A firm that rents robots to schools, fairs and software developers needs a small black humanoid that walks on two legs. Customers program it, make it greet and kick, and let it fall. One person carries it to the site in a large backpack. After each hire a technician checks it at a bench, and must be able to renew a scratched cover or a whole limb with hand tools. Nothing may hang outside for fingers or the bag to catch. A palm on one button must cut the motors' power while the computer stays on.

It is a premium product, but repairs must stay affordable. The maker builds robots: it has machining, assembly, painting and electronics benches. Its suppliers offer castings, sheet metal, gears, mouldings, forgings, extrusions, printed parts, rubber and composites.

| Need | Target or limit |
|---|---|
| Yearly volume | 800 |
| Standing height | 0.8 m |
| Mass, ready to run | 10 kg at most |
| Folded, inside the bag | 550 x 400 x 350 mm |
| Load in each hand, arm level | 0.5 kg for one minute |
| Balance on one leg | 30 s |
| Recovery step, leg swung 40° | within 0.2 s |
| Running time at 90 W average | 1 h |
| Battery, for air freight and open benches | under 100 Wh, under 30 V when full |
| Charging plug on the firm's shelves | barrel, 5.5 x 2.1 mm |
| Safety line | 15 mm webbing; catches a fall after 50 mm of slack |
| Battery change | 2 minutes, one hand tool |
| Surroundings | indoors, dry, 5 to 30 °C |

## Design

**What standing on one leg costs**

I plan for 9 kg, which leaves 1 kg under the limit. The hardest steady load is one-legged balance. The hip joints sit 79.5 mm from the middle, so the standing hip's roll axis holds 9 × 9.81 × 0.0795 = 7.0 N·m. Rising from a deep crouch with level thighs asks each knee for 9 × 9.81 × 0.187 / 2 = 8.3 N·m, briefly. A level arm with 0.5 kg in the fist, 293 mm from the shoulder, needs 1.4 N·m, and I estimate 0.65 more for the arm itself. For the recovery step I estimate a straight leg's inertia at 0.12 kg·m².

To place a foot anywhere at any angle, each leg needs six axes. An arm gets four, which put the hand in place and leave the fist's angle to follow. With waist and neck that makes 22.

**Two drives with a hole through them**

The gear ratio comes first. A 50 : 1 reducer would make the motors small, but at 2790 rpm on the battery the joint reaches 335 degrees a second. A 40° step in 0.2 s peaks at 400. A low ratio also lets a blow turn the motor instead of breaking teeth. Going down to 9 : 1 gives 0.525 × 9 × 0.88 = 4.2 N·m, too little for the hip. So I take 16 : 1, as two planetary stages of 4 : 1 in one ring gear. The large drive then gives 7.4 N·m rated and 16 peak, the small one 2.5 and 5.

One size for all joints would be simpler to stock. All small fails at the hip. All large adds about 0.19 kg at fifteen joints, nearly 3 kg, and breaks the mass limit. So seven large drives, 58 × 45.5 mm, serve waist, hip pitch, hip roll and knees, and fifteen small ones, 42 × 41 mm, do the rest.

Cable loops beside the joints would catch in the bag, so the wires run through the drives. That settles the gears. A 12-tooth sun of module 0.3 has a root under 3 mm, while the small drive's wire tube is 5.4 mm outside. Suns and planets therefore have 27 teeth (30 in the large size), and rings 81 (90). The tubes leave bores of 4.3 and 7.3 mm. The waist needs little torque, but both legs' wires pass there, so it takes a large drive.

Gears are case-hardened 16MnCr5, hobbed; rings are 42CrMo4, broached. Planets run in bronze bushes on needle rollers. Housings, output carriers and rotor shafts are turned from 7075. Motors, bearings, encoder wheels and magnets are bought. Each drive carries its own driver board with both encoders.

**Joint by joint**

Hip roll needs 7.0 of 7.4 N·m, a thin margin. Hip pitch has 16 N·m for the step: 16 / 0.12 = 133 rad/s², and 40° takes 2 × √(0.7 / 133) = 0.145 s. The knee's 8.3 lies within its peak. The shoulder needs 2.1 of 2.5. Hip yaw, arm yaw and neck mostly turn mass about its own axis, so small drives do.

The hip-yaw drive is small, yet the whole leg hangs on it. I take the leg's bending off it with a second crossed roller bearing, 40 × 51 × 5 mm, between hip yoke and thigh. The knee has a ball bearing opposite its drive. Every drive's output runs in a crossed roller bearing, 30 × 41 or 20 × 31 mm.

At the ankle, leaning on the toes takes 9 × 9.81 × 0.06 = 5.3 N·m. One small drive on the pitch axis peaks at 5. Two in the calf, with 20 mm cranks and pushrods to the heel, add up to 5 rated and 10 peak. Moved together they pitch the foot, moved apart they roll it, and the foot stays light. One-legged balance leans the leg about 12°; the ankle rolls 15°.

**Frame and skin**

Except in the fists, the neck and the holders of battery and boards, the load goes through metal and the skin only covers it, so most scratched shells are a few screws' work. The frame pieces are milled, most from 7075, with torso sides, deck and foot plates of 6061. Die casting would be cheaper per piece. But I estimate up to 380 MPa in the hip bracket's corner when both hip drives peak on a hard landing, and common die-casting alloys yield near 150. 7075-T6 yields near 500; how many such landings the corner bears is to be worked out. The bracket is a 4 mm angle with a 2.5 mm fillet and a rib behind it.

The shells are PC-ABS, 1.8 mm thick, moulded and painted. Most are front and back halves, so each pulls straight out of its mould, and their flanks lean 2.5° at the seam. Limb shells are alike left and right where they can be, which gives 1600 a year from one tool. Fists and head carrier have undercuts that no simple mould releases; they are sintered from PA12. The face is one smoked polycarbonate visor, and the camera looks through it.

**Battery, wires and stop**

Five 21700 cells hold 81 Wh, short of an hour at 90 W. Seven hold 113 Wh, over the freight limit. Six in series give 21.6 V × 4.5 Ah = 97 Wh, and 25.2 V when full. The pack slides in from the back behind a hatch with two hooks and one screw.

Supply and CAN run from driver to driver, one fused chain for each limb. The wires lie slack and twist in the bores. On the axes that could otherwise wind them up, a pin and a lug stop the joint 3 to 14° past its range. A 30 mm latching mushroom on the back opens the motor supply and leaves the computer's 5 V on. The neck plate reaches out of the back with a 20 × 7 mm eye for the strap.

**Building and mending**

Drives are built and run in first. The torso's floor takes the waist drive and the sides, and the pelvis bridge is screwed on from below. Deck, neck and shoulder drives come next, then battery tray and power board. Each leg is built aside from the shin upward, and cables are threaded before their drives are closed in. Legs and arms go on, then the limbs' shells, the electronics, and last the shells of torso and head. A limb unplugs at its feed and comes off with its first drive and that drive's plate. The price is that changing a single hollow drive further out means taking contacts out of a plug.

**Against the brief**

- Height: met, 800 mm in its slightly bent stance and 807 with straight legs.
- Mass: 9 kg planned, to be weighed. From about 9.5 kg on, one-legged balance passes the hip's rating.
- Folded: with thighs 120° forward and knees bent 139°, I work out about 485 × 340 × 285 mm; to be tried in the bag.
- Hand load: 2.1 of 2.5 N·m; whether the standing shoulder bears that for the minute is to be worked out, and tested warm. The fists don't open, so a load must be strapped on. A standing joint holds little more than half its rating without end.
- One leg for 30 s: not shown. Empty hands take 7.0 of 7.4 N·m, on a planned mass and above what a standing joint holds without end. The winding's heat is to be calculated and tested; if it is too much, the hip roll needs a longer motor. With both hands loaded it needs 7.8 N·m, so only briefly. In the deepest crouch the pushrods leave 11° of roll, too little for this balance.
- Recovery step: 0.145 s worked out, without the leg's weight or the driver's 12 A limit; to be reckoned with both, and tested.
- Falls: not shown. The torso's sides guard the battery and ribs in the shoulder caps crush, but the blows on frame, gears and shells are still to be estimated and drop-tested.
- Programming and kicking: the computer has a radio, but the software isn't in the model yet; balance in a kick is to be tested.
- Running time: 97 / 90 = 1.08 h from a new pack on paper, but at this draw, down to 18 V and with age it gives less. Its real energy and the draw are to be measured; under 90 Wh, it needs cells of lower resistance.
- Battery limits and charging plug: met, with 97 of 100 Wh, 25.2 of 30 V and a 5.5 × 2.1 mm socket.
- Safety line: the webbing fits. With a strap that stretches 40 mm, the catch peaks near 9 × 9.81 × 0.09 × 2 / 0.04 = 400 N; the 3 mm plate is to be pull-tested.
- Battery change: one screw and a pull loop; to be timed.
- Stop button: the circuit is to be tested. There are no brakes, to save mass, so the robot sinks when the power goes, and 9 kg folding up can crush fingers or topple onto a child. So each driver shorts its motor's windings when the supply drops, by a charge kept on its board, which slows the joints; how fast the robot then sinks, and whether it tips, is to be tested; if the sinking can hurt, the leg joints need brakes after all; brakes can't stop a fall in mid-step, so if the tipping can hurt, the robot must hang on its safety line wherever people are near. The changes below for ankles and back aren't in the model yet, and the robot stays unreleased until they are, and until they, the shorted windings and the soles are tested.
- Nothing to catch: missed in places. No cable runs outside, but the stop button and the strap's eye stand out of the back, and the pushrods lie open behind each ankle. A rubber gaiter must close each ankle round its pushrods, and back shell and hatch must slope up to the button, and the shell to the eye's two sides, which leaves the strap its way through; the gaiter's room for the ankle's whole pitch and roll, the button's room to be pressed and turned, and the hatch's way out past it are to be worked out.
- Repairs: limbs and most shells come off with hand tools; to be tried at the bench. The foot covers do too. Each is caught round the ankle, so the four screws between foot and ankle must come out as well as its own two. A plain bonded sole would hide all six, so it has a 7.5 mm hole under each. The shoulder collars come off only after the arms, and the bonded visor is renewed with the head's front shell.
- Surroundings: drives may reach 80 °C behind vented shells, so touch temperature at 30 °C is to be tested. If anything within reach can burn, the drivers must keep to a lower limit, which shortens the time a joint can bear its load; the hand load and the balance on one leg are then to be tested at that limit. The model doesn't have this lower limit yet.
- Volume: the processes suit 800 a year. Cost: not costed; the prices of robot, spare covers, drives and limbs are needed before release.

design.py (build123d, millimetres) builds the pieces and their assembly, and ends with product, the parts list, where each made piece names the folder of its shop programs. Its other words: bodies: what moves as one, the first standing still; joins: how the copies of a body hold; joints: a tree, each at 0 in the pose drawn; stops: copies that meet at the end of a range; loops: pins that close a linkage; couples: gears, screws, belts and cables; order: each copy with the way it comes from, and how far; show: about six seconds of the product at work; yearly: how many are made in a year; spec: the ratings, loads, sizes and flows of such a product; drives: what moves each axis; tools: tool points with their payload; balances: it walks, flies, swims or balances; harnesses: wires and cables with their ends, holds and runs, cut to length. Part 1 of 5:

FILE: design.py
"""Backpack-size humanoid, 0.8 m, with 22 hollow quasi-direct drives."""
import math
from bisect import bisect
from functools import cache
from itertools import accumulate
from types import SimpleNamespace

from build123d import *


# ---------------------------------------------------------------- fits and fasteners
PRESS = 0.03  # interference of a press fit
FINE_PRESS = 0.02  # of a bush in a ground bore, or of a thin ring or tube
DOWEL_OVER = 0.008  # a dowel pin is m6; it goes into its H7 hole with retaining compound
PIN_PLAY = 0.05  # a hole that slides onto a dowel is this much over its size
BUSH_PLAY = 0.01  # a planet's bush on its pin; it is reamed again after pressing
BEARING_FIT = 0.008  # of a journal in its bearing, k5
SEAT_FIT = 0.015  # of a ball bearing in its seat, N7
SHRINK = 0.08  # of a steel ring in aluminium, which loses 0.025 when the motor is hot
BOND = 0.04  # play of a bonded seat
RETAIN = 0.03  # of a bearing in retaining compound
RUN = 0.04  # play of a running fit
SLIDE = 0.02  # of a bearing or a wheel that is pushed on by hand
LEAD, SEAT_LEAD, FRAME_LEAD = 0.3, 0.2, 0.5  # lead-in chamfers
DRAFT = 0.6  # of a moulding's rims, posts, windows and bores
DOWEL, DOWEL_OUT = (2, 6), 1.5  # it sets a joint's zero, or locates a plate
CLEAR = {2: 2.2, 2.5: 2.7, 3: 3.2, 4: 4.3}  # clearance holes
PITCH = {2: 0.4, 2.5: 0.45, 3: 0.5, 4: 0.7}
SUNK = 2.24  # a countersunk head's diameter, in threads
CAP_HEAD = {2: 3.8, 2.5: 4.5, 3: 5.5}
BUTTON_HEAD = {2.5: (4.7, 1.4), 3: (5.7, 1.65)}
HEX_KEY = {2: 1.3, 2.5: 1.5, 3: 2}
BELOW = (Align.CENTER, Align.CENTER, Align.MAX)
ABOVE = (Align.CENTER, Align.CENTER, Align.MIN)

# ---------------------------------------------------------------- drive modules
# The output face is z = 0 and the module lies toward +z.
# Two planetary stages share one ring gear. Sun and planets have the same teeth, and the ring three times as many.
# Gears, bushes and labyrinth are packed with lithium EP grease, NLGI 1.
PLANETS = 3
STAGE_RATIO = 4
RATIO = STAGE_RATIO ** 2
EFFICIENCY = 0.88  # each stage loses 2 % in its teeth and 4 % in its bushes
BACKLASH = 0.008  # off each gear; the gears are graded into sets and run in. With the bushes' play it leaves 14 minutes of arc at a small output, 10 at a large one
FACE_SCREWS = 6
HOUSING_DOWEL, OUTPUT_DOWEL = 30, 180  # their angles, between the screws
FACE_GAP = 0.5  # the housing's nose stands back from the output face
LIP = 1.0
LABYRINTH, LABYRINTH_LAP = 0.15, 2  # its gap, and how far the clamp ring's brim lies over the lip
CROSS_ROLLER_W, CARRIER_COLLAR = 5, 0.8
BUSH_PROUD, END_PLAY, WASHER_T = 0.15, 0.05, 0.2  # a planet's bush stands out of both its faces, so the teeth rub on nothing
WINDING, WINDING_GAP = 2.0, 0.4  # end windings
WEB, SHIELD_RIM = 1.0, (1.2, 2.2)  # of the shields; the front shield's rim, thick and long
RECESS = 2.6  # room for chips and encoders under the driver board
BOARD_T = 1.0
PLUG_ROOM = 3.8
MAGNET_T, MAGNET_GAP = 1.2, 0.4  # to the board, and to the code wheel
CODE_WHEEL_T, CODE_HUB_WALL = 0.3, 0.8
SEAL_T, SEAL_SQUEEZE = 1.5, 0.1  # of the felt ring on the wire tube
SHIELD_LIP = 0.5  # behind a rotor bearing
PHASE_PIN, PHASE_POST, PHASE_HOLE = 1.0, 3.4, 3.5
PHASE_ANGLES = (250, 270, 290)
COVER_ANGLES = (90, 210, 330)
COVER_BOSS, COVER_RECESS = 5.6, 4.2


def stage(width, pin, press, bush, z):
    """A planetary stage whose carrier's face is at z: its planets' width, pins and bushes.
    The pins are needle rollers, true to 0.002 and never longer than their size; their holes are reamed smaller by press."""
    length = width + 2 * BUSH_PROUD
    return SimpleNamespace(width=width, pin=pin, hole=pin[0] - press, bush=bush, length=length, z=z, planet_z=z + END_PLAY + BUSH_PROUD, end=z + length + 2 * END_PLAY)


def drive_size(**sizes):
    """A module's sizes, with the stations along its axis worked out from them."""
    m = SimpleNamespace(**sizes)
    m.ring_teeth = (STAGE_RATIO - 1) * m.teeth
    m.ring_module = m.module + m.closure / m.ring_teeth
    m.orbit = m.module * m.teeth
    m.mount_z = FACE_GAP + m.plate
    m.bearing_z = FACE_GAP + LIP
    m.ring_z = m.bearing_z + CROSS_ROLLER_W
    m.output = stage(*m.output, m.ring_z + CARRIER_COLLAR)
    m.input = stage(*m.input, m.output.end + m.disc)
    m.output.pin_z, m.input.pin_z = m.output.end - 2 * END_PLAY - m.output.pin[1], m.output.end
    m.front_z = m.input.end + WASHER_T
    m.stack_z = m.front_z + WEB + WINDING_GAP + WINDING
    m.rear_z = m.stack_z + m.stack + WINDING + WINDING_GAP
    m.board_z = m.rear_z + WEB + RECESS
    m.cover_z = m.board_z + BOARD_T
    m.length = m.cover_z + PLUG_ROOM + WEB
    m.boss = SHIELD_LIP + m.rotor_bearing[2]
    m.shield_d = m.stator - 1
    m.rear_d = m.stator + 1
    m.board_d = m.rear_d - 0.6
    m.cover_r = m.rear_d / 2 - 2.4
    m.phase_r = m.stator / 2 - 3
    m.race = (m.bearing[0] + m.bearing[1]) / 2
    m.lip = m.race + 1
    m.tube_bore, m.spigot, m.tube = m.tube
    m.tube_end = m.board_z - MAGNET_GAP
    m.magnet_z = m.tube_end - MAGNET_T
    m.shaft_end = m.magnet_z - MAGNET_GAP
    m.code_z = m.rear_z + WEB - SHIELD_LIP
    m.seal_z = m.front_z + SUN_SPIGOT
    m.rim_mouth = m.board_d / 2 - 5  # a socket's mouth, from the axis
    m.rated = round(m.motor * RATIO * EFFICIENCY, 1)
    return m


VOLTS = 21.6
MOTOR_VOLTS, MOTOR_RPM = 24, 3100  # unloaded; on the pack's 21.6 V that is 1046 degrees a second at a module's output
TOP_SPEED = 900  # degrees a second: the controller's limit, which an unloaded joint still reaches on a nearly flat pack
SUN_SPIGOT, SUN_RELIEF = 11, 0.05  # it passes freely through the thin journal, and is pressed into the thick hub
# output and input: each stage's planet width, pin, press and bush. tube: its bore, its ends and its body. guide: its bore, neck and body.
# closure: what the shrink fit takes off the ring gear's pitch circle. motor: its rated torque. ways: the contacts of a bus socket. bore_mouth: where the second socket's mouth is, if that faces the tube.
SMALL = drive_size(name="Small", d=42, nose=33, plate=3, mount_screw=2, mount_circle=38, out_screw=2.5, out_circle=14.5, pilot=8, dowel_r=8.3,
                   mount_depth=6.5, out_depth=6, bearing=(20, 31),
                   module=0.3, teeth=27, ring=32, closure=0.02, output=(3, (2.5, 9.8), 0.02, 4), input=(1.7, (2.5, 4.8), 0.02, 4), disc=2.8, washer=(13, 19), hub=7.2, sun_bore=5.7,
                   stator=38, stack=10, air=25, rotor_bore=19, rotor_bearing=(10, 15, 4), tube=(4.3, 5, 5.4), guide=(4.2, 6.8, 9), magnet=10, code_r=7.95,
                   ways=4, bore_mouth=None, tie_r=10.5, motor=0.175, peak=5)
LARGE = drive_size(name="Large", d=58, nose=44, plate=4, mount_screw=2.5, mount_circle=51, out_screw=3, out_circle=23, pilot=12, dowel_r=12,
                   mount_depth=7.5, out_depth=7.5, bearing=(30, 41),
                   module=0.4, teeth=30, ring=43, closure=0.03, output=(4, (4, 9.8), 0.03, 6), input=(2.2, (2.5, 5.8), 0.02, 4), disc=3.3, washer=(20, 28), hub=10.4, sun_bore=8.8,
                   stator=54, stack=12.5, air=39, rotor_bore=30, rotor_bearing=(12, 18, 4), tube=(7.3, 8, 8.5), guide=(3.2, 10, 13), magnet=14.5, code_r=11,
                   ways=6, bore_mouth=15.5, tie_r=17, motor=0.525, peak=16)
SIZE = {"Small": SMALL, "Large": LARGE}
PILOT_H = 1.5
DISC_RIM = 2.8  # of the input carrier, beyond its pins' centres


def polar(radius, angle):
    return (radius * math.cos(math.radians(angle)), radius * math.sin(math.radians(angle)))


def rise(angle, run=1.0):
    return run * math.tan(math.radians(angle))


def circle_of(diameter, count=FACE_SCREWS, start=0):
    return [polar(diameter / 2, start + 360 * k / count) for k in range(count)]


def half_section(points):
    """A face to revolve about z, from its (radius, z) corners."""
    with BuildSketch(Plane.XZ) as section_:
        Polygon(*points, align=None)
    return section_.sketch


def ring_points(bore, outside, z0, z1, edge=0.0):
    a, b = bore / 2, outside / 2
    if not edge:
        return [(a, z0), (b, z0), (b, z1), (a, z1)]
    return [(a + edge, z0), (b - edge, z0), (b, z0 + edge), (b, z1 - edge), (b - edge, z1), (a + edge, z1), (a, z1 - edge), (a, z0 + edge)]


def make_ring(bore, outside, z0, z1, edge=0.0):
    with BuildPart() as ring:
        revolve(half_section(ring_points(bore, outside, z0, z1, edge)), Axis.Z)
    return ring.part


def tooth_flanks(module, teeth, inside=False):
    """Root, pitch and tip points of each involute flank, in turn round the wheel."""
    pitch_r = module * teeth / 2
    base_r = pitch_r * math.cos(math.radians(20))
    involute = lambda r: math.tan(a := math.acos(min(base_r / r, 1))) - a
    thick = math.pi * module / 2 + (BACKLASH if inside else -BACKLASH)
    half = lambda r: math.degrees(thick / 2 / pitch_r + involute(pitch_r) - involute(r))
    radii = (pitch_r - module * (0.9 if inside else 1.25), pitch_r, pitch_r + module * (1.25 if inside else 1))
    return [[polar(r, 360 * k / teeth + side * half(r)) for r in radii[::-side]] for k in range(teeth) for side in (-1, 1)]


def gear_face(module, teeth, inside=False):
    flanks = tooth_flanks(module, teeth, inside)
    edges = [edge for a, b in zip(flanks, flanks[1:] + flanks[:1]) for edge in (Edge.make_three_point_arc(*a), Edge.make_line(a[-1], b[0]))]
    return Face(Wire(edges))


def pin_holes(places, d=DOWEL[0], depth=DOWEL[1] - DOWEL_OUT):
    """Blind reamed holes, each with its drill's point."""
    with Locations(*places):
        Cylinder(d / 2, depth, align=BELOW, mode=Mode.SUBTRACT)
    with Locations(*[at * Pos(0, 0, -depth) for at in places]):
        Cone(0, d / 2, 0.3 * d, align=BELOW, mode=Mode.SUBTRACT)


def housing_dowel(m):
    return Pos(*polar(m.mount_circle / 2, HOUSING_DOWEL), m.mount_z) * Rot(180, 0, 0)


def output_dowel(m):
    return Pos(*polar(m.dowel_r, OUTPUT_DOWEL)) * Rot(180, 0, 0)


def orbits(m):
    return [Rot(0, 0, 360 * k / PLANETS) * Pos(m.orbit, 0, 0) for k in range(PLANETS)]


def sun_phase(m):
    """Each planet points a tooth at the ring; one with an even number also points one at the sun."""
    return 0 if m.teeth % 2 else 180 / m.teeth


def housing_outside(m):
    return [(m.nose / 2 - LEAD, FACE_GAP), (m.nose / 2 - RUN / 2, FACE_GAP + LEAD), (m.nose / 2 - RUN / 2, m.mount_z), (m.d / 2 - LEAD, m.mount_z), (m.d / 2, m.mount_z + LEAD), (m.d / 2, m.cover_z)]


def housing_inside(m):
    """From the open rear to the lip: seats of rear shield, stator, front shield, ring gear and output bearing, each with its lead-in."""
    steps = [(m.rear_d, m.rear_z), (m.stator + BOND, m.stack_z), (m.shield_d, m.front_z + WEB - SHIELD_RIM[1]), (m.ring, m.ring_z - 0.1), (m.bearing[1] + RETAIN, m.bearing_z), (m.lip, FACE_GAP)]
    points, z = [], m.cover_z
    for d, floor in steps:
        points += [(d / 2 + SEAT_LEAD, z), (d / 2, z - SEAT_LEAD), (d / 2, floor)]
        z = floor
    return points


def make_housing(m):
    with BuildPart() as housing:
        revolve(half_section(housing_outside(m) + housing_inside(m)), Axis.Z)
        with Locations(*[(x, y, m.mount_z) for x, y in circle_of(m.mount_circle)]):
            Cylinder(m.mount_screw / 2, m.mount_depth, align=ABOVE, mode=Mode.SUBTRACT)
        pin_holes([housing_dowel(m)])
    return housing.part


def carrier_outside(m):
    pilot, journal, collar = (m.pilot - RUN) / 2, (m.bearing[0] + BEARING_FIT) / 2, m.race / 2 - 1
    return [(pilot - LEAD, -PILOT_H), (pilot, LEAD - PILOT_H), (pilot, 0), (journal - LEAD, 0), (journal, LEAD), (journal, m.ring_z), (collar, m.ring_z), (collar, m.output.z)]


def carrier_inside(m):
    """The wire tube's seat, with a flared mouth for the cable."""
    bore = m.spigot / 2
    return [(bore + 1, -PILOT_H), (bore, 1 - PILOT_H), (bore, m.output.z)]


def make_carrier(m):
    """Planet carrier and output flange in one; the planets' pins sit deep in its journal."""
    with BuildPart() as carrier:
        revolve(half_section(carrier_outside(m) + carrier_inside(m)[::-1]), Axis.Z)
        with Locations(*circle_of(m.out_circle, start=30)):
            Cylinder(m.out_screw / 2, m.out_depth, align=ABOVE, mode=Mode.SUBTRACT)
        with Locations(*orbits(m)):
            Cylinder(m.output.hole / 2, m.output.z, align=ABOVE, mode=Mode.SUBTRACT)
        pin_holes([output_dowel(m)])
    return carrier.part


def make_input_carrier(m):
    """The output sun's teeth go on through it, as a spline."""
    with BuildPart() as carrier:
        with BuildSketch():
            Circle(m.orbit + DISC_RIM)
            add(Rot(0, 0, sun_phase(m)) * gear_face(m.module, m.teeth, inside=True), mode=Mode.SUBTRACT)
            with Locations(*orbits(m)):
                Circle(m.input.hole / 2, mode=Mode.SUBTRACT)
        extrude(amount=m.disc)
    return carrier.part


def tube_outside(m):
    """One end is pressed into the carrier as far as its shoulder; the other shoulder sets the output magnet's height."""
    foot, body_, head, start = (m.spigot + FINE_PRESS) / 2, m.tube / 2, (m.spigot - SLIDE) / 2, 1 - PILOT_H
    return [(foot - 0.1, start), (foot, start + LEAD), (foot, m.output.z), (body_, m.output.z), (body_, m.magnet_z), (head, m.magnet_z), (head, m.tube_end)]


def make_wire_tube(m):
    outside = tube_outside(m)
    with BuildPart() as tube:
        revolve(half_section(outside + [(m.tube_bore / 2, m.tube_end), (m.tube_bore / 2, outside[0][1])]), Axis.Z)
    return tube.part


def seal_size(m):
    return m.tube - 2 * SEAL_SQUEEZE, m.hub


def make_seal(m):
    """Shut in between the sun's end and a step in the rotor shaft, it wipes the wire tube and keeps the gears' oil from the encoders."""
    return make_ring(*seal_size(m), 0, SEAL_T)


WAIST_GUIDE = (7, *LARGE.guide[1:])  # both legs' wires pass here
GUIDE_FLARE, GUIDE_PLAY = 0.5, 0.1
GRIP_T, GRIP_SLIT, GRIP_WALL, GRIP_LEAN = 1.8, 0.5, 1.5, 30  # the wires leave the large guide leaning toward their plug


def roof_z():
    """The cover's inside, over the driver board's underside."""
    return BOARD_T + PLUG_ROOM + WEB - COVER_WALL


def make_wire_guide(size):
    """A spool, bonded on the driver board by its shoulder and captive under the cover. The wires turn and slide freely in it, clear of the tube's steel rim."""
    (bore, neck, body_), top, shoulder = (d / 2 for d in size), roof_z() + COVER_WALL, roof_z() - GUIDE_PLAY
    with BuildPart() as guide:
        revolve(half_section([(bore + rise(DRAFT, top), 0), (neck, 0), (neck, BOARD_T), (body_, BOARD_T), (body_ - rise(DRAFT, shoulder), shoulder), (neck, shoulder),
                              (neck - rise(DRAFT, top - shoulder), top), (bore, top)]), Axis.Z)
        fillet(guide.edges().filter_by(GeomType.CIRCLE).sort_by(SortBy.RADIUS)[0], GUIDE_FLARE)
    return guide.part


def make_wire_grip(m):
    """A flanged grommet that grips the wires, so that no twist reaches their plug. It opens at a slit to take them, and the cover bears on the half wall behind them."""
    bore, neck, body_ = (d / 2 for d in m.guide)
    with BuildPart() as grip:
        revolve(half_section([(bore, 0), (neck, 0), (neck, BOARD_T), (body_, BOARD_T), (body_, GRIP_T), (bore, GRIP_T)]), Axis.Z)
        revolve(Rot(0, 0, SECOND_PLUG + 105) * half_section(ring_points(2 * (body_ - GRIP_WALL), 2 * body_, GRIP_T, roof_z())), Axis.Z, 150)
        Box(m.d, GRIP_SLIT, m.d, rotation=(0, 0, SECOND_PLUG + 90), align=(Align.MIN, Align.CENTER, Align.CENTER), mode=Mode.SUBTRACT)
    return grip.part


def clamp_outside(m):
    brim, neck, heel = m.lip / 2 + LABYRINTH_LAP, m.lip / 2 - LABYRINTH, m.race / 2 - 0.3
    return [(heel, m.bearing_z), (heel, m.bearing_z - LABYRINTH), (neck, m.bearing_z - LABYRINTH), (neck, FACE_GAP - LABYRINTH), (brim, FACE_GAP - LABYRINTH), (brim, 0)]


def make_clamp_ring(m):
    """Bonded against the output bearing's inner ring and backed by the driven link; its neck and brim wrap round the housing's lip as a labyrinth."""
    bore = (m.bearing[0] + BOND) / 2
    with BuildPart() as ring:
        revolve(half_section(clamp_outside(m) + [(bore, 0), (bore, m.bearing_z)]), Axis.Z)
    return ring.part


def ring_relief(m):
    """Clears the carrier's collar and the bearing's inner ring."""
    return m.race + 2


def make_ring_gear(m):
    """Its teeth are broached large by the closure, so that they have their size and backlash once it is shrunk in."""
    r, relief = (m.ring + SHRINK) / 2, ring_relief(m) / 2
    with BuildPart() as ring:
        revolve(half_section([(0, m.output.z), (relief, m.output.z), (relief, m.ring_z), (r - LEAD, m.ring_z), (r, m.ring_z + LEAD), (r, m.input.end), (0, m.input.end)]), Axis.Z)
        extrude(gear_face(m.ring_module, m.ring_teeth, inside=True), m.length, dir=(0, 0, 1), mode=Mode.SUBTRACT)
    return ring.part


def make_gear(m, width, bore):
    with BuildPart() as gear:
        extrude(gear_face(m.module, m.teeth), width, dir=(0, 0, 1))
        Cylinder(bore / 2, m.length, mode=Mode.SUBTRACT)
    return gear.part


def make_planet(m, step):
    return make_gear(m, step.width, step.bush)


def make_planet_bush(step):
    return make_ring(step.pin[0] + BUSH_PLAY, step.bush + FINE_PRESS, -BUSH_PROUD, step.width + BUSH_PROUD, BUSH_PROUD / 2)


def output_sun_w(m):
    return m.input.z - m.output.planet_z


def make_output_sun(m):
    """It floats between its planets, and so shares the load among them."""
    return make_gear(m, output_sun_w(m), m.sun_bore)


def sun_w(m):
    return m.front_z - m.input.planet_z


def make_sun(m):
    with BuildPart() as sun:
        extrude(gear_face(m.module, m.teeth), sun_w(m), dir=(0, 0, 1))
        Cylinder((m.hub + PRESS) / 2, sun_w(m) + SUN_SPIGOT, align=ABOVE)
        chamfer(sun.edges().group_by(Axis.Z)[-1], LEAD)
        Cylinder(m.sun_bore / 2, m.length, mode=Mode.SUBTRACT)
    return sun.part


def shaft_outside(m):
    journal, collar, hub = (m.rotor_bearing[0] + BEARING_FIT) / 2, m.rotor_bearing[0] / 2 + 0.6, (m.rotor_bore - BOND) / 2
    a, b = m.front_z + m.boss, m.rear_z + WEB - m.boss
    return [(journal - LEAD, m.front_z), (journal, m.front_z + LEAD), (journal, a), (collar, a), (collar, a + 0.5), (hub, a + 0.5),
            (hub, b - 0.5), (collar, b - 0.5), (collar, b), (journal, b), (journal, m.shaft_end - SEAT_LEAD), (journal - SEAT_LEAD, m.shaft_end)]


def shaft_inside(m):
    relief, step = (m.hub + SUN_RELIEF) / 2, m.front_z + m.boss + 0.5
    return [(relief, m.front_z), (relief, step), (m.hub / 2, step), (m.hub / 2, m.seal_z + SEAL_T), (m.sun_bore / 2, m.seal_z + SEAL_T), (m.sun_bore / 2, m.shaft_end)]


def make_rotor_shaft(m):
    with BuildPart() as shaft:
        revolve(half_section(shaft_outside(m) + shaft_inside(m)[::-1]), Axis.Z)
    return shaft.part


def shield_seat(m):
    """The bearing's seat, from the boss's face at z = m.boss down through the lip."""
    seat = (m.rotor_bearing[1] + RETAIN) / 2
    return [(seat + 0.2, m.boss), (seat, m.boss - 0.2), (seat, SHIELD_LIP), (seat - 0.6, SHIELD_LIP), (seat - 0.6, 0)]


def shield_profile(m, d, back, recess):
    """Outside and inside: a rim with a lead-in at both ends stands back from the web, round a recess of that radius."""
    rim, boss = d / 2 + PRESS, m.rotor_bearing[1] / 2 + 1.5
    return ([(rim - SEAT_LEAD, -back), (rim, SEAT_LEAD - back), (rim, WEB - SEAT_LEAD), (rim - SEAT_LEAD, WEB), (boss, WEB), (boss, m.boss)], [(recess, 0), (recess, -back)])


def front_profile(m):
    return shield_profile(m, m.shield_d, SHIELD_RIM[1] - WEB, m.shield_d / 2 - SHIELD_RIM[0])


def make_front_shield(m):
    outside, recess = front_profile(m)
    with BuildPart() as shield:
        revolve(half_section(outside + shield_seat(m) + recess), Axis.Z)
    return shield.part


def recess_r(m):
    return m.cover_r - 2.1


def rear_profile(m):
    return shield_profile(m, m.rear_d, RECESS, recess_r(m))


def make_rear_shield(m):
    """Fitted upside down: its rim carries the driver board. The press takes it by its screw holes, and the housing by its dowel."""
    outside, recess = rear_profile(m)
    with BuildPart() as shield:
        revolve(half_section(outside + shield_seat(m) + recess), Axis.Z)
        with Locations(*[polar(m.cover_r, -a) for a in COVER_ANGLES]):
            Cylinder(1, m.length, mode=Mode.SUBTRACT)
        with Locations(*[polar(m.phase_r, -a) for a in PHASE_ANGLES]):
            Cylinder(PHASE_HOLE / 2, m.length, mode=Mode.SUBTRACT)
    return shield.part


def make_stator(m):
    """Twelve wound teeth, and three phase pins that reach up through the driver board.
    The pins' pointed posts fit the rear shield's holes, and turn the stator into line before its glue sets."""
    with BuildPart() as stator:
        with Locations((0, 0, m.stack_z)):
            Cylinder(m.stator / 2, m.stack, align=ABOVE)
        with BuildSketch(Plane.XY.offset(m.stack_z - WINDING)):
            with PolarLocations((m.stator + m.air) / 4 - 0.4, 12):
                RectangleRounded((m.stator - m.air) / 2 - 2.4, m.air * 0.22, 1)
        extrude(amount=m.stack + 2 * WINDING)
        Cylinder(m.air / 2, m.length, align=ABOVE, mode=Mode.SUBTRACT)
        with Locations(*[(*polar(m.phase_r, a), m.stack_z + m.stack) for a in PHASE_ANGLES]):
            Cylinder(PHASE_PIN / 2, m.cover_z + 0.6 - m.stack_z - m.stack, align=ABOVE)
            Cylinder(PHASE_POST / 2, WINDING + WINDING_GAP + WEB, align=ABOVE)
        with Locations(*[(*polar(m.phase_r, a), m.rear_z + WEB) for a in PHASE_ANGLES]):
            Cone(PHASE_POST / 2, PHASE_PIN, 1, align=ABOVE)
    return stator.part


def make_rotor(m):
    with BuildPart() as rotor:
        revolve(half_section(ring_points(m.rotor_bore, m.air - 0.8, m.stack_z, m.stack_z + m.stack)), Axis.Z)
        with BuildSketch(Plane.XY.offset(m.stack_z)):
            with PolarLocations(m.air / 2 - 0.4, 14):
                Rectangle(3, 0.6)  # between the magnets
        extrude(amount=m.stack, mode=Mode.SUBTRACT)
    return rotor.part


def make_magnet(m):
    """The output encoder's ring, magnetised across."""
    return make_ring(m.spigot, m.magnet, 0, MAGNET_T)


def code_wheel_d(m):
    return 2 * math.ceil(m.code_r + 1)


def make_code_wheel(m):
    """The rotor's encoder is optical, so that the two cannot disturb each other, and absolute, so that the motor commutates from power-up.
    The wheel's hub is centred on the shaft's journal and stands on the rear bearing's inner ring."""
    bore, top = (m.rotor_bearing[0] + SLIDE) / 2, m.shaft_end - m.code_z
    with BuildPart() as wheel:
        revolve(half_section([(bore, 0), (bore + CODE_HUB_WALL, 0), (bore + CODE_HUB_WALL, top - CODE_WHEEL_T), (code_wheel_d(m) / 2, top - CODE_WHEEL_T), (code_wheel_d(m) / 2, top), (bore, top)]), Axis.Z)
    return wheel.part


def board_hole(m):
    return m.guide[1] + CABLE_BUSH_PLAY


def make_driver_board(m):
    with BuildPart() as board:
        with BuildSketch():
            Circle(m.board_d / 2)
            Circle(board_hole(m) / 2, mode=Mode.SUBTRACT)
            with Locations(*[polar(m.cover_r, a) for a in COVER_ANGLES]):
                Circle(CLEAR[2] / 2, mode=Mode.SUBTRACT)
            with Locations(*[polar(m.phase_r, a) for a in PHASE_ANGLES]):
                Circle(PHASE_PIN / 2 + 0.1, mode=Mode.SUBTRACT)
        extrude(amount=BOARD_T)
    return board.part


FIRST_PLUG, SECOND_PLUG, COVER_TIE = 150, 30, 90  # where the sockets J1 and J2 stand, and the cover's bridge for a cable tie
BUS_PITCH, BUS_ENDS, PLUG_LATCH = 2, 6.5, 3  # a socket's width: its contacts, and this much more; its window starts this far behind its mouth
TIE_HOLE, TIE_PITCH, TIE_RECESS = 2.7, 6, (11, 1.4)
CONTACT_FUSE = 6  # amps, slow
COVER_SEAT = 2  # the screws' heads bear this far above the board


def bus_nets(rails, can="CAN"):
    """A bus socket's nets, contact by contact."""
    return (*rails, f"{can}_H", f"{can}_L", *["GND"] * len(rails))


# Each driver's size, and the socket by which the rail leaves it through a fuse on each contact. A knee is fed through its bore, and passes the rail on at its rim.
DRIVERS = {"Small": (SMALL, None), "Large": (LARGE, "J2"), "Knee": (LARGE, "J1")}


def driver_nets(kind, ref):
    m, fused = DRIVERS[kind]
    return bus_nets([f"{ref}_VM{k}" if ref == fused else "VM" for k in range(1, m.ways // 2)])


COVER_WALL, COVER_BEVEL, COVER_ROUND = 1.3, 2.5, 2.5  # the bevel lets the ankle's long pushrod pass


def cover_body(m, wall=0.0):
    """The cover's outer body or, with a wall, the room in it."""
    r, top, bevel = m.d / 2 - wall, PLUG_ROOM + WEB - wall, COVER_BEVEL - 0.6 * wall
    with BuildPart() as body_:
        revolve(half_section([(0, 0), (r, 0), (r - 0.07, top - bevel), (r - 0.07 - bevel, top), (0, top)]), Axis.Z)
        fillet(body_.edges().filter_by(GeomType.CIRCLE).filter_by_position(Axis.Z, top - bevel, top), COVER_ROUND - wall)
    return body_.part


def cover_tie(m):
    return Rot(0, 0, COVER_TIE) * Pos(m.tie_r, 0, PLUG_ROOM + WEB)


def make_rear_cover(m):
    height, window = PLUG_ROOM + WEB, m.ways * BUS_PITCH + BUS_ENDS
    with BuildPart() as cover:
        add(cover_body(m))
        add(cover_body(m, COVER_WALL), mode=Mode.SUBTRACT)
        with BuildSketch():
            with Locations(*[polar(m.cover_r, a) for a in COVER_ANGLES]):
                Circle(COVER_BOSS / 2)
        extrude(amount=PLUG_ROOM + 0.2, taper=-1)
        add(cover_body(m), mode=Mode.INTERSECT)
        with Locations(*[polar(m.cover_r, a) for a in COVER_ANGLES]):
            Cylinder(CLEAR[2] / 2, height, align=ABOVE, mode=Mode.SUBTRACT)
        with Locations(*[(*polar(m.cover_r, a), COVER_SEAT) for a in COVER_ANGLES]):
            Cylinder(COVER_RECESS / 2, height, align=ABOVE, mode=Mode.SUBTRACT)
        with BuildSketch():
            Circle(board_hole(m) / 2 + 0.1)
            for angle in (FIRST_PLUG,) if m.bore_mouth else (FIRST_PLUG, SECOND_PLUG):
                with Locations(polar(m.rim_mouth - PLUG_LATCH, angle)):
                    Rectangle(m.d, window, rotation=angle, align=(Align.MIN, Align.CENTER))
            if m.bore_mouth:
                Rectangle(m.bore_mouth + PLUG_LATCH, window - 2, rotation=SECOND_PLUG, align=(Align.MIN, Align.CENTER))
        extrude(amount=height, taper=1, mode=Mode.SUBTRACT)
        with Locations(cover_tie(m)), GridLocations(0, TIE_PITCH, 1, 2):
            Cylinder(TIE_HOLE / 2, COVER_WALL, align=BELOW, mode=Mode.SUBTRACT)
    return cover.part


# ---------------------------------------------------------------- standard parts
@cache
def make_sunk_screw(d, length):
    """ISO 10642."""
    with BuildPart() as screw:
        revolve(half_section([(0, 0), (SUNK * d / 2, 0), (d / 2, -(SUNK - 1) * d / 2), (d / 2, -length), (0, -length)]), Axis.Z)
        with BuildSketch():
            RegularPolygon(HEX_KEY[d] / 2, 6, major_radius=False)
        extrude(amount=-d / 2, mode=Mode.SUBTRACT)
    return screw.part


@cache
def make_cap_screw(d, length):
    """ISO 4762."""
    with BuildPart() as screw:
        Cylinder(CAP_HEAD[d] / 2, d, align=ABOVE)
        Cylinder(d / 2, length, align=BELOW)
        with BuildSketch(Plane.XY.offset(d)):
            RegularPolygon((d - 0.5) / 2, 6, major_radius=False)
        extrude(amount=-d * 0.55, mode=Mode.SUBTRACT)
    return screw.part


def make_roller(d, length):
    """Hardened and ground."""
    with BuildPart() as pin:
        Cylinder(d / 2, length, align=ABOVE)
        chamfer(pin.edges().filter_by(GeomType.CIRCLE), d / 10)
    return pin.part


def make_pin(d, length):
    """ISO 8734."""
    return make_roller(d + DOWEL_OVER, length)


def make_bearing(bore, outside, width, ring):
    """The inner or the outer ring."""
    race = (bore + outside) / 2
    return make_ring(bore, race - 0.05, 0, width) if ring == "inner" else make_ring(race + 0.05, outside, 0, width)


@cache
def make_button_screw(d, length):
    """ISO 7380."""
    head, high = BUTTON_HEAD[d]
    with BuildPart() as screw:
        revolve(half_section([(0, high), (d * 0.38, high), (head * 0.46, high * 0.4), (head / 2, high * 0.15), (head / 2, 0), (d / 2, 0), (d / 2, -length), (0, -length)]), Axis.Z)
        with BuildSketch(Plane.XY.offset(high)):
            RegularPolygon(HEX_KEY[d] / 2, 6, major_radius=False)
        extrude(amount=-high * 0.7, mode=Mode.SUBTRACT)
    return screw.part


TAPPING_D, TAPPING_HEAD, TAPPING_HIGH = 2.2, 4.2, 1.8


@cache
def make_tapping_screw(length):
    r = TAPPING_D / 2
    with BuildPart() as screw:
        revolve(half_section([(0, TAPPING_HIGH), (1.4, TAPPING_HIGH), (TAPPING_HEAD / 2, 1), (TAPPING_HEAD / 2, 0), (r, 0), (r, 1.8 - length), (0.2, -length), (0, -length)]), Axis.Z)
        with BuildSketch(Plane.XY.offset(TAPPING_HIGH)):
            Rectangle(2.2, 0.5)
            Rectangle(0.5, 2.2)
        extrude(amount=-1, mode=Mode.SUBTRACT)
    return screw.part


CABLE_HOLE, CABLE_BUSH_L = 8, 3
CABLE_BUSH_WALL, CABLE_BUSH_PLAY, BUSH_EDGE = 0.8, 0.2, 0.2


def make_cable_bush(hole, length):
    """Lines a hole in a metal plate; it goes in with its narrow end first."""
    outside = hole - CABLE_BUSH_PLAY
    with BuildPart() as bush:
        revolve(half_section([(r + rise(DRAFT, z), z) for r, z in ring_points(outside - 2 * CABLE_BUSH_WALL, outside, -length, 0, BUSH_EDGE)]), Axis.Z)
    return bush.part


PIVOT_D, PIVOT_L, PIVOT_THREAD, PIVOT_REACH, PIVOT_HEAD = 5, 6, 4, 8, (9, 4)  # shoulder screw 5 x 6, M4
BUSH_D, BUSH_L, BUSH_FLANGE = 7, 5, (11, 1)


def make_shoulder_screw():
    with BuildPart() as screw:
        revolve(half_section([(0, -PIVOT_REACH), (PIVOT_THREAD / 2, -PIVOT_REACH), (PIVOT_THREAD / 2, -2), (1.5, -2), (1.5, 0), (PIVOT_D / 2, 0), (PIVOT_D / 2, PIVOT_L), (PIVOT_HEAD[0] / 2, PIVOT_L),
                              (PIVOT_HEAD[0] / 2, PIVOT_L + PIVOT_HEAD[1]), (0, PIVOT_L + PIVOT_HEAD[1])]), Axis.Z)
        with BuildSketch(Plane.XY.offset(PIVOT_L + PIVOT_HEAD[1])):
            RegularPolygon(1.25, 6, major_radius=False)
        extrude(amount=-2, mode=Mode.SUBTRACT)
    return screw.part


def make_bush():
    bore, (flange, t) = (PIVOT_D + 0.06) / 2, BUSH_FLANGE
    with BuildPart() as bush:
        revolve(half_section([(bore, t), (flange / 2, t), (flange / 2, 0), (BUSH_D / 2 + PRESS, 0), (BUSH_D / 2 + PRESS, t - BUSH_L), (bore, t - BUSH_L)]), Axis.Z)
    return bush.part


EYE_D, EYE_W, BALL_D, ROD_D = 12, 4.5, 7.94, 3  # female rod end M3
ROD_END_L, ROD_END_THREAD, ROD_END_NECK, ROD_END_HEX = 21, 10, 5, 5.5
BALL_W, WIDE_BALL_W = 6, 9
COLLAR_NECK, COLLAR_SEAT = 4.2, 5.8  # the wide ball's cones
NUT_AF, NUT_H = 5.5, 2.4


def make_rod_end():
    with BuildPart() as body:
        Cylinder(EYE_D / 2, EYE_W, rotation=(0, 90, 0))
        fillet(body.edges().filter_by(GeomType.CIRCLE), 0.7)
        with Locations((0, 0, -ROD_END_L)):
            Cylinder(ROD_END_NECK / 2, ROD_END_L - EYE_D / 2 + 0.6, align=ABOVE)
        with BuildSketch(Plane.XY.offset(-ROD_END_L)):
            RegularPolygon(ROD_END_HEX / 2, 6, major_radius=False)
        extrude(amount=3)
        with Locations((0, 0, -ROD_END_L)):
            Cylinder(ROD_D / 2, ROD_END_THREAD, align=ABOVE, mode=Mode.SUBTRACT)
        Sphere(BALL_D / 2 + 0.03, rotation=(0, 90, 0), mode=Mode.SUBTRACT)
    return body.part


def make_rod_ball(width):
    """The wide one has a cone at each side, and lets its eye tilt 23 degrees."""
    with BuildPart() as ball:
        Sphere(BALL_D / 2)
        Box(BALL_D + 1, BALL_D + 1, width, mode=Mode.INTERSECT)
        if width > BALL_D:
            end, neck = width / 2, width / 2 - 1
            revolve(half_section([(0, -end), (COLLAR_SEAT / 2, -end), (COLLAR_NECK / 2, -neck), (COLLAR_NECK / 2, neck), (COLLAR_SEAT / 2, end), (0, end)]), Axis.Z)
        Cylinder(ROD_D / 2 + 0.01, width, mode=Mode.SUBTRACT)
    return ball.part


def make_rod(length):
    with BuildPart() as rod:
        Cylinder(ROD_D / 2, length, align=BELOW)
    return rod.part


ROD_LENGTHS, ROD_BODY, ROD_THREAD = (81, 40), 3.5, 11


def make_long_pushrod():
    """Its body is thicker than its threads, against buckling."""
    with BuildPart() as rod:
        Cylinder(ROD_D / 2, ROD_LENGTHS[0], align=BELOW)
        chamfer(rod.edges().filter_by(GeomType.CIRCLE), LEAD)
        with Locations((0, 0, -ROD_THREAD)):
            Cylinder(ROD_BODY / 2, ROD_LENGTHS[0] - 2 * ROD_THREAD, align=BELOW)
    return rod.part


def make_nut():
    with BuildPart() as nut:
        with BuildSketch():
            RegularPolygon(NUT_AF / 2, 6, major_radius=False)
            Circle(ROD_D / 2, mode=Mode.SUBTRACT)
        extrude(amount=NUT_H)
    return nut.part


# ---------------------------------------------------------------- skeleton
# Each link has its origin on its joint and stands upright: x to the robot's left, the face toward -y.
X, Y, Z = Vector(1, 0, 0), Vector(0, 1, 0), Vector(0, 0, 1)
PLANES = {"x": (Plane.YZ, X), "y": (Plane.XZ, Y), "z": (Plane.XY, Z)}
SMALL_FLANGE, LARGE_FLANGE = 3.5, 4  # the driven links' thickness under the output screws
WAIST_UP = 45  # from the hip pitch axis
HIP_FACE = FACE_GAP + LARGE.length  # the two hip pitch modules stand back to back
HIP_OUT = LARGE_FLANGE + FACE_GAP + LARGE.d / 2
HIP_X, HIP_DROP = HIP_FACE + HIP_OUT, 23
HIP_ROLL_FACE, HIP_YAW_FACE = 20.5, -46
THIGH, SHIN = 187, 175
KNEE_FACE = 23.5
CALF_FACE, CALF_Y, CALF_Z = 19.5, -5, (-66, -112)  # the two ankle modules
ANKLE_DROP, ANKLE_Z = 20, 22  # pitch axis to roll axis, roll axis to the floor
CRANK, HEEL_X = 20, 24
SHOULDER_X, SHOULDER_Z, SHOULDER_FACE = 118, 172, 71
ARM_ROLL_FACE, ARM_YAW_FACE = 17, -37
UPPER_ARM, ELBOW_FACE = 140, 20.5
WRIST, FIST = 127, 52
NECK_Z, CROWN = 208.5, 126

# Ranges that end at stops, in degrees from the straight stance
WAIST_TURN, NECK_TURN, HIP_TURN, ARM_TURN, SHOULDER_SWING, KNEE_OVER, ELBOW_OVER = 90, 70, 90, 150, (-170, 160), 10, 15

HIP_BENT, KNEE_BENT, LEG_SPREAD = 10, 21, 1
ARM_SPREAD, ELBOW_BENT = 8, 31


def facing(point, way):
    """A place whose z points that way."""
    return Plane(Vector(point), z_dir=Vector(way)).location


def seat(point, inward, plug):
    """A module's place: its output face at the point, its body lying inward, its socket J1 pointing that way."""
    return Plane(Vector(point), x_dir=Vector(plug), z_dir=Vector(inward)).location * Rot(0, 0, -FIRST_PLUG)


def leaning(way, toward, angle):
    return way * math.cos(math.radians(angle)) + toward * math.sin(math.radians(angle))


def face_screws(m, at, depth):
    """The heads of a module's housing screws (depth None) or of its output screws, through a link that deep."""
    if depth is None:
        return [at * Pos(x, y, FACE_GAP) * Rot(180, 0, 0) for x, y in circle_of(m.mount_circle)]
    return [at * Pos(x, y, -depth) * Rot(180, 0, 0) for x, y in circle_of(m.out_circle, start=30)]


def bored(places, d, depth):
    with Locations(*places):
        Cylinder(d / 2, depth, align=BELOW, mode=Mode.SUBTRACT)


tapped = bored  # a thread is drawn at its major diameter


def sunk(places, d, depth):
    with Locations(*places):
        CounterSinkHole(CLEAR[d] / 2, SUNK * d / 2, depth, 90)


def under(places, depth):
    return [at * Pos(0, 0, -depth) for at in places]


def housing_seat(m, at):
    bored([at * Pos(0, 0, m.mount_z)], m.nose, m.plate)
    sunk(face_screws(m, at, None), m.mount_screw, m.plate)
    dowel_holes([at * housing_dowel(m)], m.plate)


def output_seat(m, at, depth, play=0.0):
    bored([at], m.pilot + play, depth)
    sunk(face_screws(m, at, depth), m.out_screw, depth)
    dowel_holes([at * output_dowel(m)], depth, play)


def dowel_holes(places, depth, play=0.0):
    """Through a plate that lies on these dowels."""
    bored(under(places, -depth), DOWEL[0] + PIN_PLAY + play, depth)


def lead_in(at, d, size, inside=True):
    """The chamfer at a bore's mouth or a journal's end; at's z points out of it."""
    r, way = d / 2, 1 if inside else -1
    with Locations(at):
        add(Solid.revolve(half_section([(r + way * size, 0), (r, -size), (r - way * size, -size), (r - way * size, 0)]).face(), 360, Axis.Z), mode=Mode.SUBTRACT)


def tie_bridge(at, across, depth, recessed=False, recess_d=TIE_RECESS[0]):
    """Two holes for a cable tie; where another link passes close behind them, the tie lies in a recess."""
    bored([Pos(across * s * TIE_PITCH / 2) * at for s in (-1, 1)], TIE_HOLE, depth)
    if recessed:
        bored(under([at], depth - TIE_RECESS[1]), recess_d, TIE_RECESS[1])


def hull(*circles):
    """The outline that a belt would take round these (u, v, radius), given anticlockwise; a negative radius is a hollow."""
    touch = []
    for (u0, v0, r0), (u1, v1, r1) in zip(circles, circles[1:] + circles[:1]):
        angle = math.degrees(math.atan2(v1 - v0, u1 - u0) - math.acos((r0 - r1) / math.hypot(u1 - u0, v1 - v0)))
        touch.append(angle)
    on = lambda c, angle: Vector(c[0], c[1]) + Vector(*polar(abs(c[2]), angle + (180 if c[2] < 0 else 0)))
    edges = []
    for k, circle in enumerate(circles):
        a, b = touch[k - 1], touch[k]
        turn = (b - a) % 360 if circle[2] > 0 else -((a - b) % 360)
        edges += [Edge.make_three_point_arc(on(circle, a), on(circle, a + turn / 2), on(circle, b)), Edge.make_line(on(circle, b), on(circles[(k + 1) % len(circles)], b))]
    return Face(Wire(edges))


def cornered(*corners):
    """A polygon of (u, v) corners; a third number rounds that corner."""
    clockwise = sum((b[0] - a[0]) * (b[1] + a[1]) for a, b in zip(corners, corners[1:] + corners[:1])) > 0
    face = Face(Wire.make_polygon([Vector(c[0], c[1]) for c in corners[::-1 if clockwise else 1]]))
    for u, v, radius in (c for c in corners if len(c) > 2):
        face = face.fillet_2d(radius, [face.vertices().sort_by_distance((u, v, 0))[0]])
    return face


def both_sides(half):
    """The polygon of these corners and their mirror images in u."""
    return cornered(*half, *[(-u, *rest) for u, *rest in half[::-1]])


def disc(u, v, radius):
    return Face(Wire.make_circle(radius, Plane((u, v, 0))))


def patch(u0, u1, v0, v1, radius=0.0):
    return cornered(*[(u, v, radius) if radius else (u, v) for u, v in ((u0, v0), (u1, v0), (u1, v1), (u0, v1))])


def slot(u, v, length, width, angle=0):
    return Pos(u, v) * Rot(0, 0, angle) * hull((length / 2 - width / 2, 0, width / 2), (width / 2 - length / 2, 0, width / 2))


def blended(face, radius=3.5):
    """The face with its inside corners rounded, as an end mill leaves them."""
    face = face.face()
    hollow_at = lambda corner: sum(face.is_inside(Vector(corner) + Vector(*polar(0.1, angle))) for angle in range(3, 360, 10)) > 19
    return face.fillet_2d(radius, [corner for corner in face.vertices() if hollow_at(corner)])


def prism(face, axis, a, b):
    """The face drawn out from a to b: along "x" it is given in (y, z), along "y" in (x, z), along "z" in (x, y)."""
    plane, way = PLANES[axis]
    return Solid.extrude(Pos(way * a) * (plane * face.face()), way * (b - a))


def slab(face, axis, a, b, mode=Mode.ADD):
    """The same, as a feature of the part that is being built."""
    plane, way = PLANES[axis]
    extrude(Pos(way * a) * (plane * face), b - a, dir=way, mode=mode)


# End stops: a pin in the plate that holds a module's housing meets a lug on the driven link, just past the joint's range.
STOP_PIN, STOP_OUT, STOP_PAST = 3, 2, 3
STOP_R = 19.5  # of a small module's pin


def stop_length(m):
    return m.plate + STOP_OUT


def stop_lug(hub, reach, middle, free):
    """A hub with a lug, which leaves a pin the angle free to each side of the direction middle."""
    swept = cornered((0, 0), *[polar(3 * reach, middle + k * free / 2) for k in range(-2, 3)])
    ends = [Rot(0, 0, middle + s * free) * patch(0, 3 * reach, -STOP_PIN / 2, STOP_PIN / 2) for s in (-1, 1)]
    return disc(0, 0, reach) - swept - ends + disc(0, 0, hub)


def beside(half_width, radius):
    """The angle from a straight lug's middle at which a pin touches its side."""
    return math.degrees(math.asin((half_width + STOP_PIN / 2) / radius))


# ---------------------------------------------------------------- frames
SMALL_RING, LARGE_RING = 22.5, 30  # the plates round the modules' noses
SMALL_HUB, LARGE_HUB = 13, 17  # the plates on their outputs
SHELL_HOLE = 2.4
LUG = 6  # a frame's thickness where two half shells are screwed together through it
SPLIT_Y = -3  # the middle of the legs' braces

# Pelvis
BRIDGE_Z, BRIDGE_W = (29.5, 36), 13
KEEL_Z, KEEL_W = (-35.5, -29.5), 4
HIP_PLATE = HIP_FACE - LARGE.mount_z
REBATE = 1  # bridge and keel sit on steps in the hip plates
WAIST_STOP_R, WAIST_LUG = 26, (5, 27.5)  # the lug's half width and reach
WAIST_SEAT = seat((0, 0, 0), Z, leaning(-Y, X, 60))
PELVIS_SHELL_X = 26
FEED_SHELF, FEED_TIE = (15, 3), (8, 22.5)  # the left leg's feed is tied under the bridge's shelf in front, and the right one's behind: half width and thickness; x and y
feed_tie = lambda s: facing((s * FEED_TIE[0], -s * FEED_TIE[1], BRIDGE_Z[0]), -Z)
hip_pitch_seat = lambda s: seat((s * HIP_FACE, 0, 0), -s * X, leaning(Z, -s * Y, 120))  # the leg's plug lies in the open, well below the bridge
bridge_screws = lambda s: [facing((s * (HIP_FACE - FACE_GAP), y, sum(BRIDGE_Z) / 2), s * X) for y in (-8.5, 0, 8.5)]
keel_screw = lambda s: [facing((s * (HIP_FACE - FACE_GAP), 0, sum(KEEL_Z) / 2), s * X)]
pelvis_shell_seats = lambda s: [facing((x, s * BRIDGE_W, sum(BRIDGE_Z) / 2), s * Y) for x in (-PELVIS_SHELL_X, PELVIS_SHELL_X)]


def waist_hub(more=0.0):
    w, reach = (size + more for size in WAIST_LUG)
    return disc(0, 0, LARGE_HUB + 2 + more) + patch(-w, w, 0, reach)

def make_pelvis_bridge():
    beam, (w, t), reach = patch(-HIP_PLATE - REBATE, HIP_PLATE + REBATE, -BRIDGE_W, BRIDGE_W), FEED_SHELF, WAIST_LUG[1]
    with BuildPart() as bridge:
        slab(blended(beam + patch(-w, w, -reach, reach, 4)), "z", BRIDGE_Z[0], BRIDGE_Z[0] + t)
        slab(blended(beam + waist_hub()), "z", *BRIDGE_Z)
        slab(blended(waist_hub()), "z", BRIDGE_Z[0], WAIST_UP)
        slab(disc(0, 0, LARGE_HUB - 1), "z", BRIDGE_Z[0], WAIST_UP - LARGE_FLANGE, Mode.SUBTRACT)  # where the legs' cables part
        output_seat(LARGE, Pos(0, 0, WAIST_UP) * WAIST_SEAT, LARGE_FLANGE)
        for s in (-1, 1):
            tapped(under(bridge_screws(s), LARGE.plate - REBATE), 3, 8)
            tapped(pelvis_shell_seats(s), 2.5, 8)
            tie_bridge(feed_tie(s), X, t)
    return bridge.part


def make_pelvis_keel():
    with BuildPart() as keel:
        slab(patch(-HIP_PLATE - REBATE, HIP_PLATE + REBATE, -KEEL_W, KEEL_W), "z", *KEEL_Z)
        tapped(under(keel_screw(1) + keel_screw(-1), LARGE.plate - REBATE), 3, 8)
    return keel.part


def make_hip_plate():
    """It has holes for the stop pin of both sides."""
    top, foot = BRIDGE_Z[1] + 0.5, KEEL_Z[0] - 0.7
    with BuildPart() as plate:
        slab(hull((LARGE_RING - 22, top - 5, 5), (22 - LARGE_RING, top - 5, 5), (0, 0, LARGE_RING)), "x", HIP_PLATE, HIP_FACE - FACE_GAP)
        slab(hull((0, 0, LARGE_RING), (0, foot + 5, 5)), "x", HIP_PLATE, HIP_FACE - FACE_GAP)
        for z in ((BRIDGE_Z[0], LARGE.d), (-LARGE.d, KEEL_Z[1])):
            slab(patch(-LARGE.d, LARGE.d, *z), "x", HIP_PLATE, HIP_PLATE + REBATE, Mode.SUBTRACT)
        housing_seat(LARGE, hip_pitch_seat(1))
        sunk(bridge_screws(1) + keel_screw(1), 3, LARGE.plate)
        bored([hip_stop(1), TURNED * hip_stop(-1)], STOP_PIN, LARGE.plate)
    return plate.part


# Hip: the bracket's origin is on the roll axis
HIP_DISC = 21
HIP_FILLET, HIP_RIB, HIP_RIB_R = 2.5, 4, 30.5  # a fillet under the bracket's corner, and a rib behind it that clears the cup's dome: its height and inner radius
HIP_EAR, HIP_TIE_RECESS = (-18, HIP_DROP - 3.5, 5.4), 9  # on that disc, for the cable's tie: y, z and radius; the diameter of the tie's recess
HIP_SWING, HIP_STOP_R = (-168, 90), 25.5  # the pitch's stop pin runs round disc and ear, inside the cap's collar
HIP_FRONT, HIP_HIGH = HIP_ROLL_FACE - LARGE.mount_z, LARGE_HUB - 6  # the bracket's rear leg is its lug: the leg's front and top, from the pitch axis
HIP_FREE = (beside(HIP_HIGH, HIP_STOP_R), 270 + beside(HIP_FRONT - STOP_PIN, HIP_STOP_R))  # the pin's angles on the bracket when it meets that top and that front
HIP_STOP_ANGLE = HIP_FREE[1] + HIP_SWING[0] - STOP_PAST
hip_stop = lambda s: facing((s * (HIP_FACE - FACE_GAP), *polar(HIP_STOP_R, HIP_STOP_ANGLE)), s * X)
hip_tie = lambda s: facing((s * (LARGE_FLANGE - HIP_OUT), *HIP_EAR[:2]), s * X)
HIP_CAP_SCREWS = [(y, HIP_DROP + 15.5) for y in (-8.5, 8.5)]
hip_roll_seat = lambda s: seat((0, HIP_ROLL_FACE, 0), -Y, leaning(Z, -s * X, 45))
hip_pitch_output = lambda s: seat((-s * HIP_OUT, 0, HIP_DROP), -s * X, Z)
HIP_ROLL_OUTPUT = seat((0, HIP_ROLL_FACE, 0), -Y, Z)
YAW_BEARING = (40, 51)  # crossed rollers between yoke and thigh: they take the leg's bending off the yaw module
YAW_CLAMP_T, YAW_CLAMP_TOP, YAW_LEDGE = 3, HIP_YAW_FACE - FACE_GAP, 47  # the ring that clamps the outer ring; its bore, and that of the ledge below
YAW_BEARING_TOP = YAW_CLAMP_TOP - YAW_CLAMP_T
YAW_BEARING_Z = YAW_BEARING_TOP - CROSS_ROLLER_W
YAW_SHIM = 0.2  # picked from a set, so that this bearing and the module's own stand at one height
YAW_FLOAT, YAW_NIP = 0.1, 0.1  # the outer ring's play in its seat, which lets the module centre it before it is clamped; how far it stands out of the seat
YAW_MODULE_Z = YAW_BEARING_Z - FACE_GAP
YAW_JOURNAL = (facing((0, 0, YAW_MODULE_Z), -Z), YAW_BEARING[0] + FINE_PRESS, FRAME_LEAD, False)
HIP_YAW_SEAT = seat((0, 0, YAW_MODULE_Z), -Z, leaning(-Y, X, 30))
YAW_STOP_R, YAW_STOP_ANGLE = 29.5, 35  # two pins, to each side of the front
YOKE_T, YOKE_FOOT, YOKE_FILLET = 7, 6, 6
YOKE_BACK, YOKE_FLOOR, YOKE_TOP = HIP_ROLL_FACE + YOKE_T, HIP_ROLL_FACE + LARGE_FLANGE, HIP_YAW_FACE + YOKE_FOOT
YOKE_W, YOKE_HUB, YOKE_DISC, YOKE_LUG = 21, 20, 26, (24, 35)  # the lug's half width and reach
YOKE_POCKET, YOKE_CHANNEL = 16, 6  # for screws' heads and cable
YOKE_CABLE = facing((0, YOKE_FLOOR, YOKE_TOP + 4.5), Y)
YOKE_TIE = facing((0, YOKE_FLOOR, -23), Y)
CUP_SCREWS, CUP_BITE = [(x, -32.3) for x in (-18, 18)], 4


@cache
def make_hip_bracket(s=1):
    inner, front, back = -HIP_OUT + LARGE_FLANGE, HIP_FRONT, HIP_ROLL_FACE - FACE_GAP
    low, high, shoulder = HIP_DROP - LARGE_HUB, HIP_DROP + HIP_HIGH, -8
    with BuildPart() as bracket:
        slab(hull((0, HIP_DROP, HIP_DISC), HIP_EAR) & patch(-LARGE.d, front - 2, low, LARGE.d), "x", -HIP_OUT, inner)
        slab(cornered((0, low), (front, low, HIP_FILLET), (front, 0), (back, 0), (back, high), (0, high)), "x", -HIP_OUT, inner)
        slab(disc(0, 0, LARGE_RING), "y", front, back)
        slab(cornered((-HIP_OUT, 0), polar(LARGE_RING, 198), (0, LARGE_RING), (shoulder, high), (-HIP_OUT, high)), "y", front, back)
        slab(patch(-HIP_OUT, shoulder, 0, high) - disc(0, 0, HIP_RIB_R), "y", back, back + HIP_RIB)
        tapped([facing((inner, y, z), X) for y, z in HIP_CAP_SCREWS], 2, LARGE_FLANGE)
        tie_bridge(hip_tie(1), Z, LARGE_FLANGE, True, HIP_TIE_RECESS)
        if s < 0:
            mirror(about=Plane.YZ, mode=Mode.REPLACE)
        housing_seat(LARGE, hip_roll_seat(s))
        output_seat(LARGE, hip_pitch_output(s), LARGE_FLANGE)
    return bracket.part


def yoke_upright(more=0.0):
    x, low = YOKE_W - 4, 2 * HIP_YAW_FACE
    outline = hull((0, 0, YOKE_HUB + more), (-x, -22, 4 + more), (-x, low, 4 + more), (x, low, 4 + more), (x, -22, 4 + more))
    return outline & patch(-2 * YOKE_W, 2 * YOKE_W, HIP_YAW_FACE, 2 * YOKE_HUB)


def yoke_side(more=0.0):
    """Foot and upright, with the fillet between them."""
    front, top = -YOKE_DISC - 1, YOKE_HUB + 1
    return cornered((front, HIP_YAW_FACE), (YOKE_BACK, HIP_YAW_FACE), (YOKE_BACK, top), (HIP_ROLL_FACE, top), (HIP_ROLL_FACE, YOKE_TOP + more, YOKE_FILLET), (front, YOKE_TOP + more))


def make_hip_yoke():
    """Its foot covers the yaw bearing, and its journal is pressed into it up to a shoulder."""
    (w, reach), wide = YOKE_LUG, YOKE_DISC + 1
    plan = stop_lug(YOKE_DISC, reach, 270, YAW_STOP_ANGLE + HIP_TURN + STOP_PAST) & (patch(-w, w, 0, reach) + disc(0, 0, YOKE_DISC + 0.5))
    with BuildPart() as yoke:
        slab(yoke_side(), "x", -wide, wide)
        slab(blended(yoke_upright() + patch(-wide, wide, HIP_YAW_FACE, YOKE_TOP)), "y", -wide, YOKE_BACK, Mode.INTERSECT)
        slab(blended(plan), "z", HIP_YAW_FACE, reach, Mode.INTERSECT)
        slab(disc(0, 0, YAW_BEARING[0] / 2 + 1.5), "z", YAW_BEARING_TOP, HIP_YAW_FACE)
        slab(disc(0, 0, YAW_JOURNAL[1] / 2), "z", YAW_MODULE_Z, HIP_YAW_FACE)
        lead_in(*YAW_JOURNAL)
        slab(disc(0, 0, YOKE_POCKET) + hull((0, 0, YOKE_CHANNEL), (0, YOKE_CABLE.position.Z, YOKE_CHANNEL)), "y", YOKE_FLOOR, YOKE_BACK, Mode.SUBTRACT)
        output_seat(LARGE, HIP_ROLL_OUTPUT, LARGE_FLANGE)
        output_seat(SMALL, HIP_YAW_SEAT, YOKE_TOP - YAW_MODULE_Z)
        bored([YOKE_CABLE], CABLE_HOLE, LARGE_FLANGE + YOKE_FILLET)
        tie_bridge(YOKE_TIE, X, LARGE_FLANGE, True)
        bored([facing((x, YOKE_BACK, z), Y) for x, z in CUP_SCREWS], SHELL_HOLE, YOKE_T)
    return yoke.part


# Thigh
THIGH_INNER = -25.5
CHEEK_T = 3
THIGH_HEAD = (YAW_MODULE_Z - 12, YAW_MODULE_Z - FACE_GAP)
THIGH_COLLAR, THIGH_COLLAR_TOP = 28, YAW_BEARING_TOP - YAW_NIP  # round the yaw bearing; it rests on both side plates
YAW_SEAT = (facing((0, 0, THIGH_COLLAR_TOP), Z), YAW_BEARING[1] + YAW_FLOAT, FRAME_LEAD)
YAW_STOPS = [facing((*polar(YAW_STOP_R, 270 + s * YAW_STOP_ANGLE), YAW_CLAMP_TOP), Z) for s in (-1, 1)]
YAW_CLAMP_SPOTS = circle_of(2 * YAW_STOP_R, 4, 45)
YAW_CLAMP_SCREWS = [facing((x, y, THIGH_HEAD[0]), -Z) for x, y in YAW_CLAMP_SPOTS]
HEAD_FIXING_Y, HEAD_DOWEL_Z, HEAD_SCREW_Z = 16.5, YAW_MODULE_Z - 3.2, YAW_MODULE_Z - 8.7
THIGH_WAIST, STEP_LAP = (21.5, 25.5), 5.5  # both side plates step in to these distances, and overlap themselves at each step
PLATE_WAIST_Z, CHEEK_WAIST_Z = (-136, -95), (-143, -86)
THIGH_BRACE_Z, SHIN_BRACE_Z = (-108, -129), (-38, -143)
THIGH_SHELL_X, SHIN_SHELL_X = 11, 4.3
BRACE_H, BRACE_END, BRACE_DOWEL = 8, 7, 6  # each end is this long, and has a dowel this far over its screw
BRACE_TIE = facing((0, LUG / 2, 0), Y)
KNEE_CABLE = (-5.5, 41 - THIGH)
KNEE_BUSH = facing((KNEE_FACE + LARGE_FLANGE, *KNEE_CABLE), X)
KNEE_TIE = facing((KNEE_FACE + LARGE_FLANGE, -3, 24 - THIGH), X)
KNEE_OUTPUT = seat((KNEE_FACE, 0, -THIGH), -X, Z)
KNEE_BEARING = SMALL.rotor_bearing
KNEE_SHOULDER = (13.6, 1)  # bore and thickness; the outer ring is pressed against it, and the inner ring slides onto the shin's pin
KNEE_BEARING_SEAT = (facing((THIGH_INNER, 0, -THIGH), X), KNEE_BEARING[1] - SEAT_FIT, LEAD)
KNEE_PIN = (facing((THIGH_INNER - KNEE_BEARING[2], 0, 0), -X), KNEE_BEARING[0] - SLIDE, LEAD, False)
KNEE_STOP_R, KNEE_LUG = 25, (26.5, 1.6)  # the lug's reach and thickness
KNEE_STOP = facing((KNEE_FACE - FACE_GAP, -KNEE_STOP_R, 0), X)
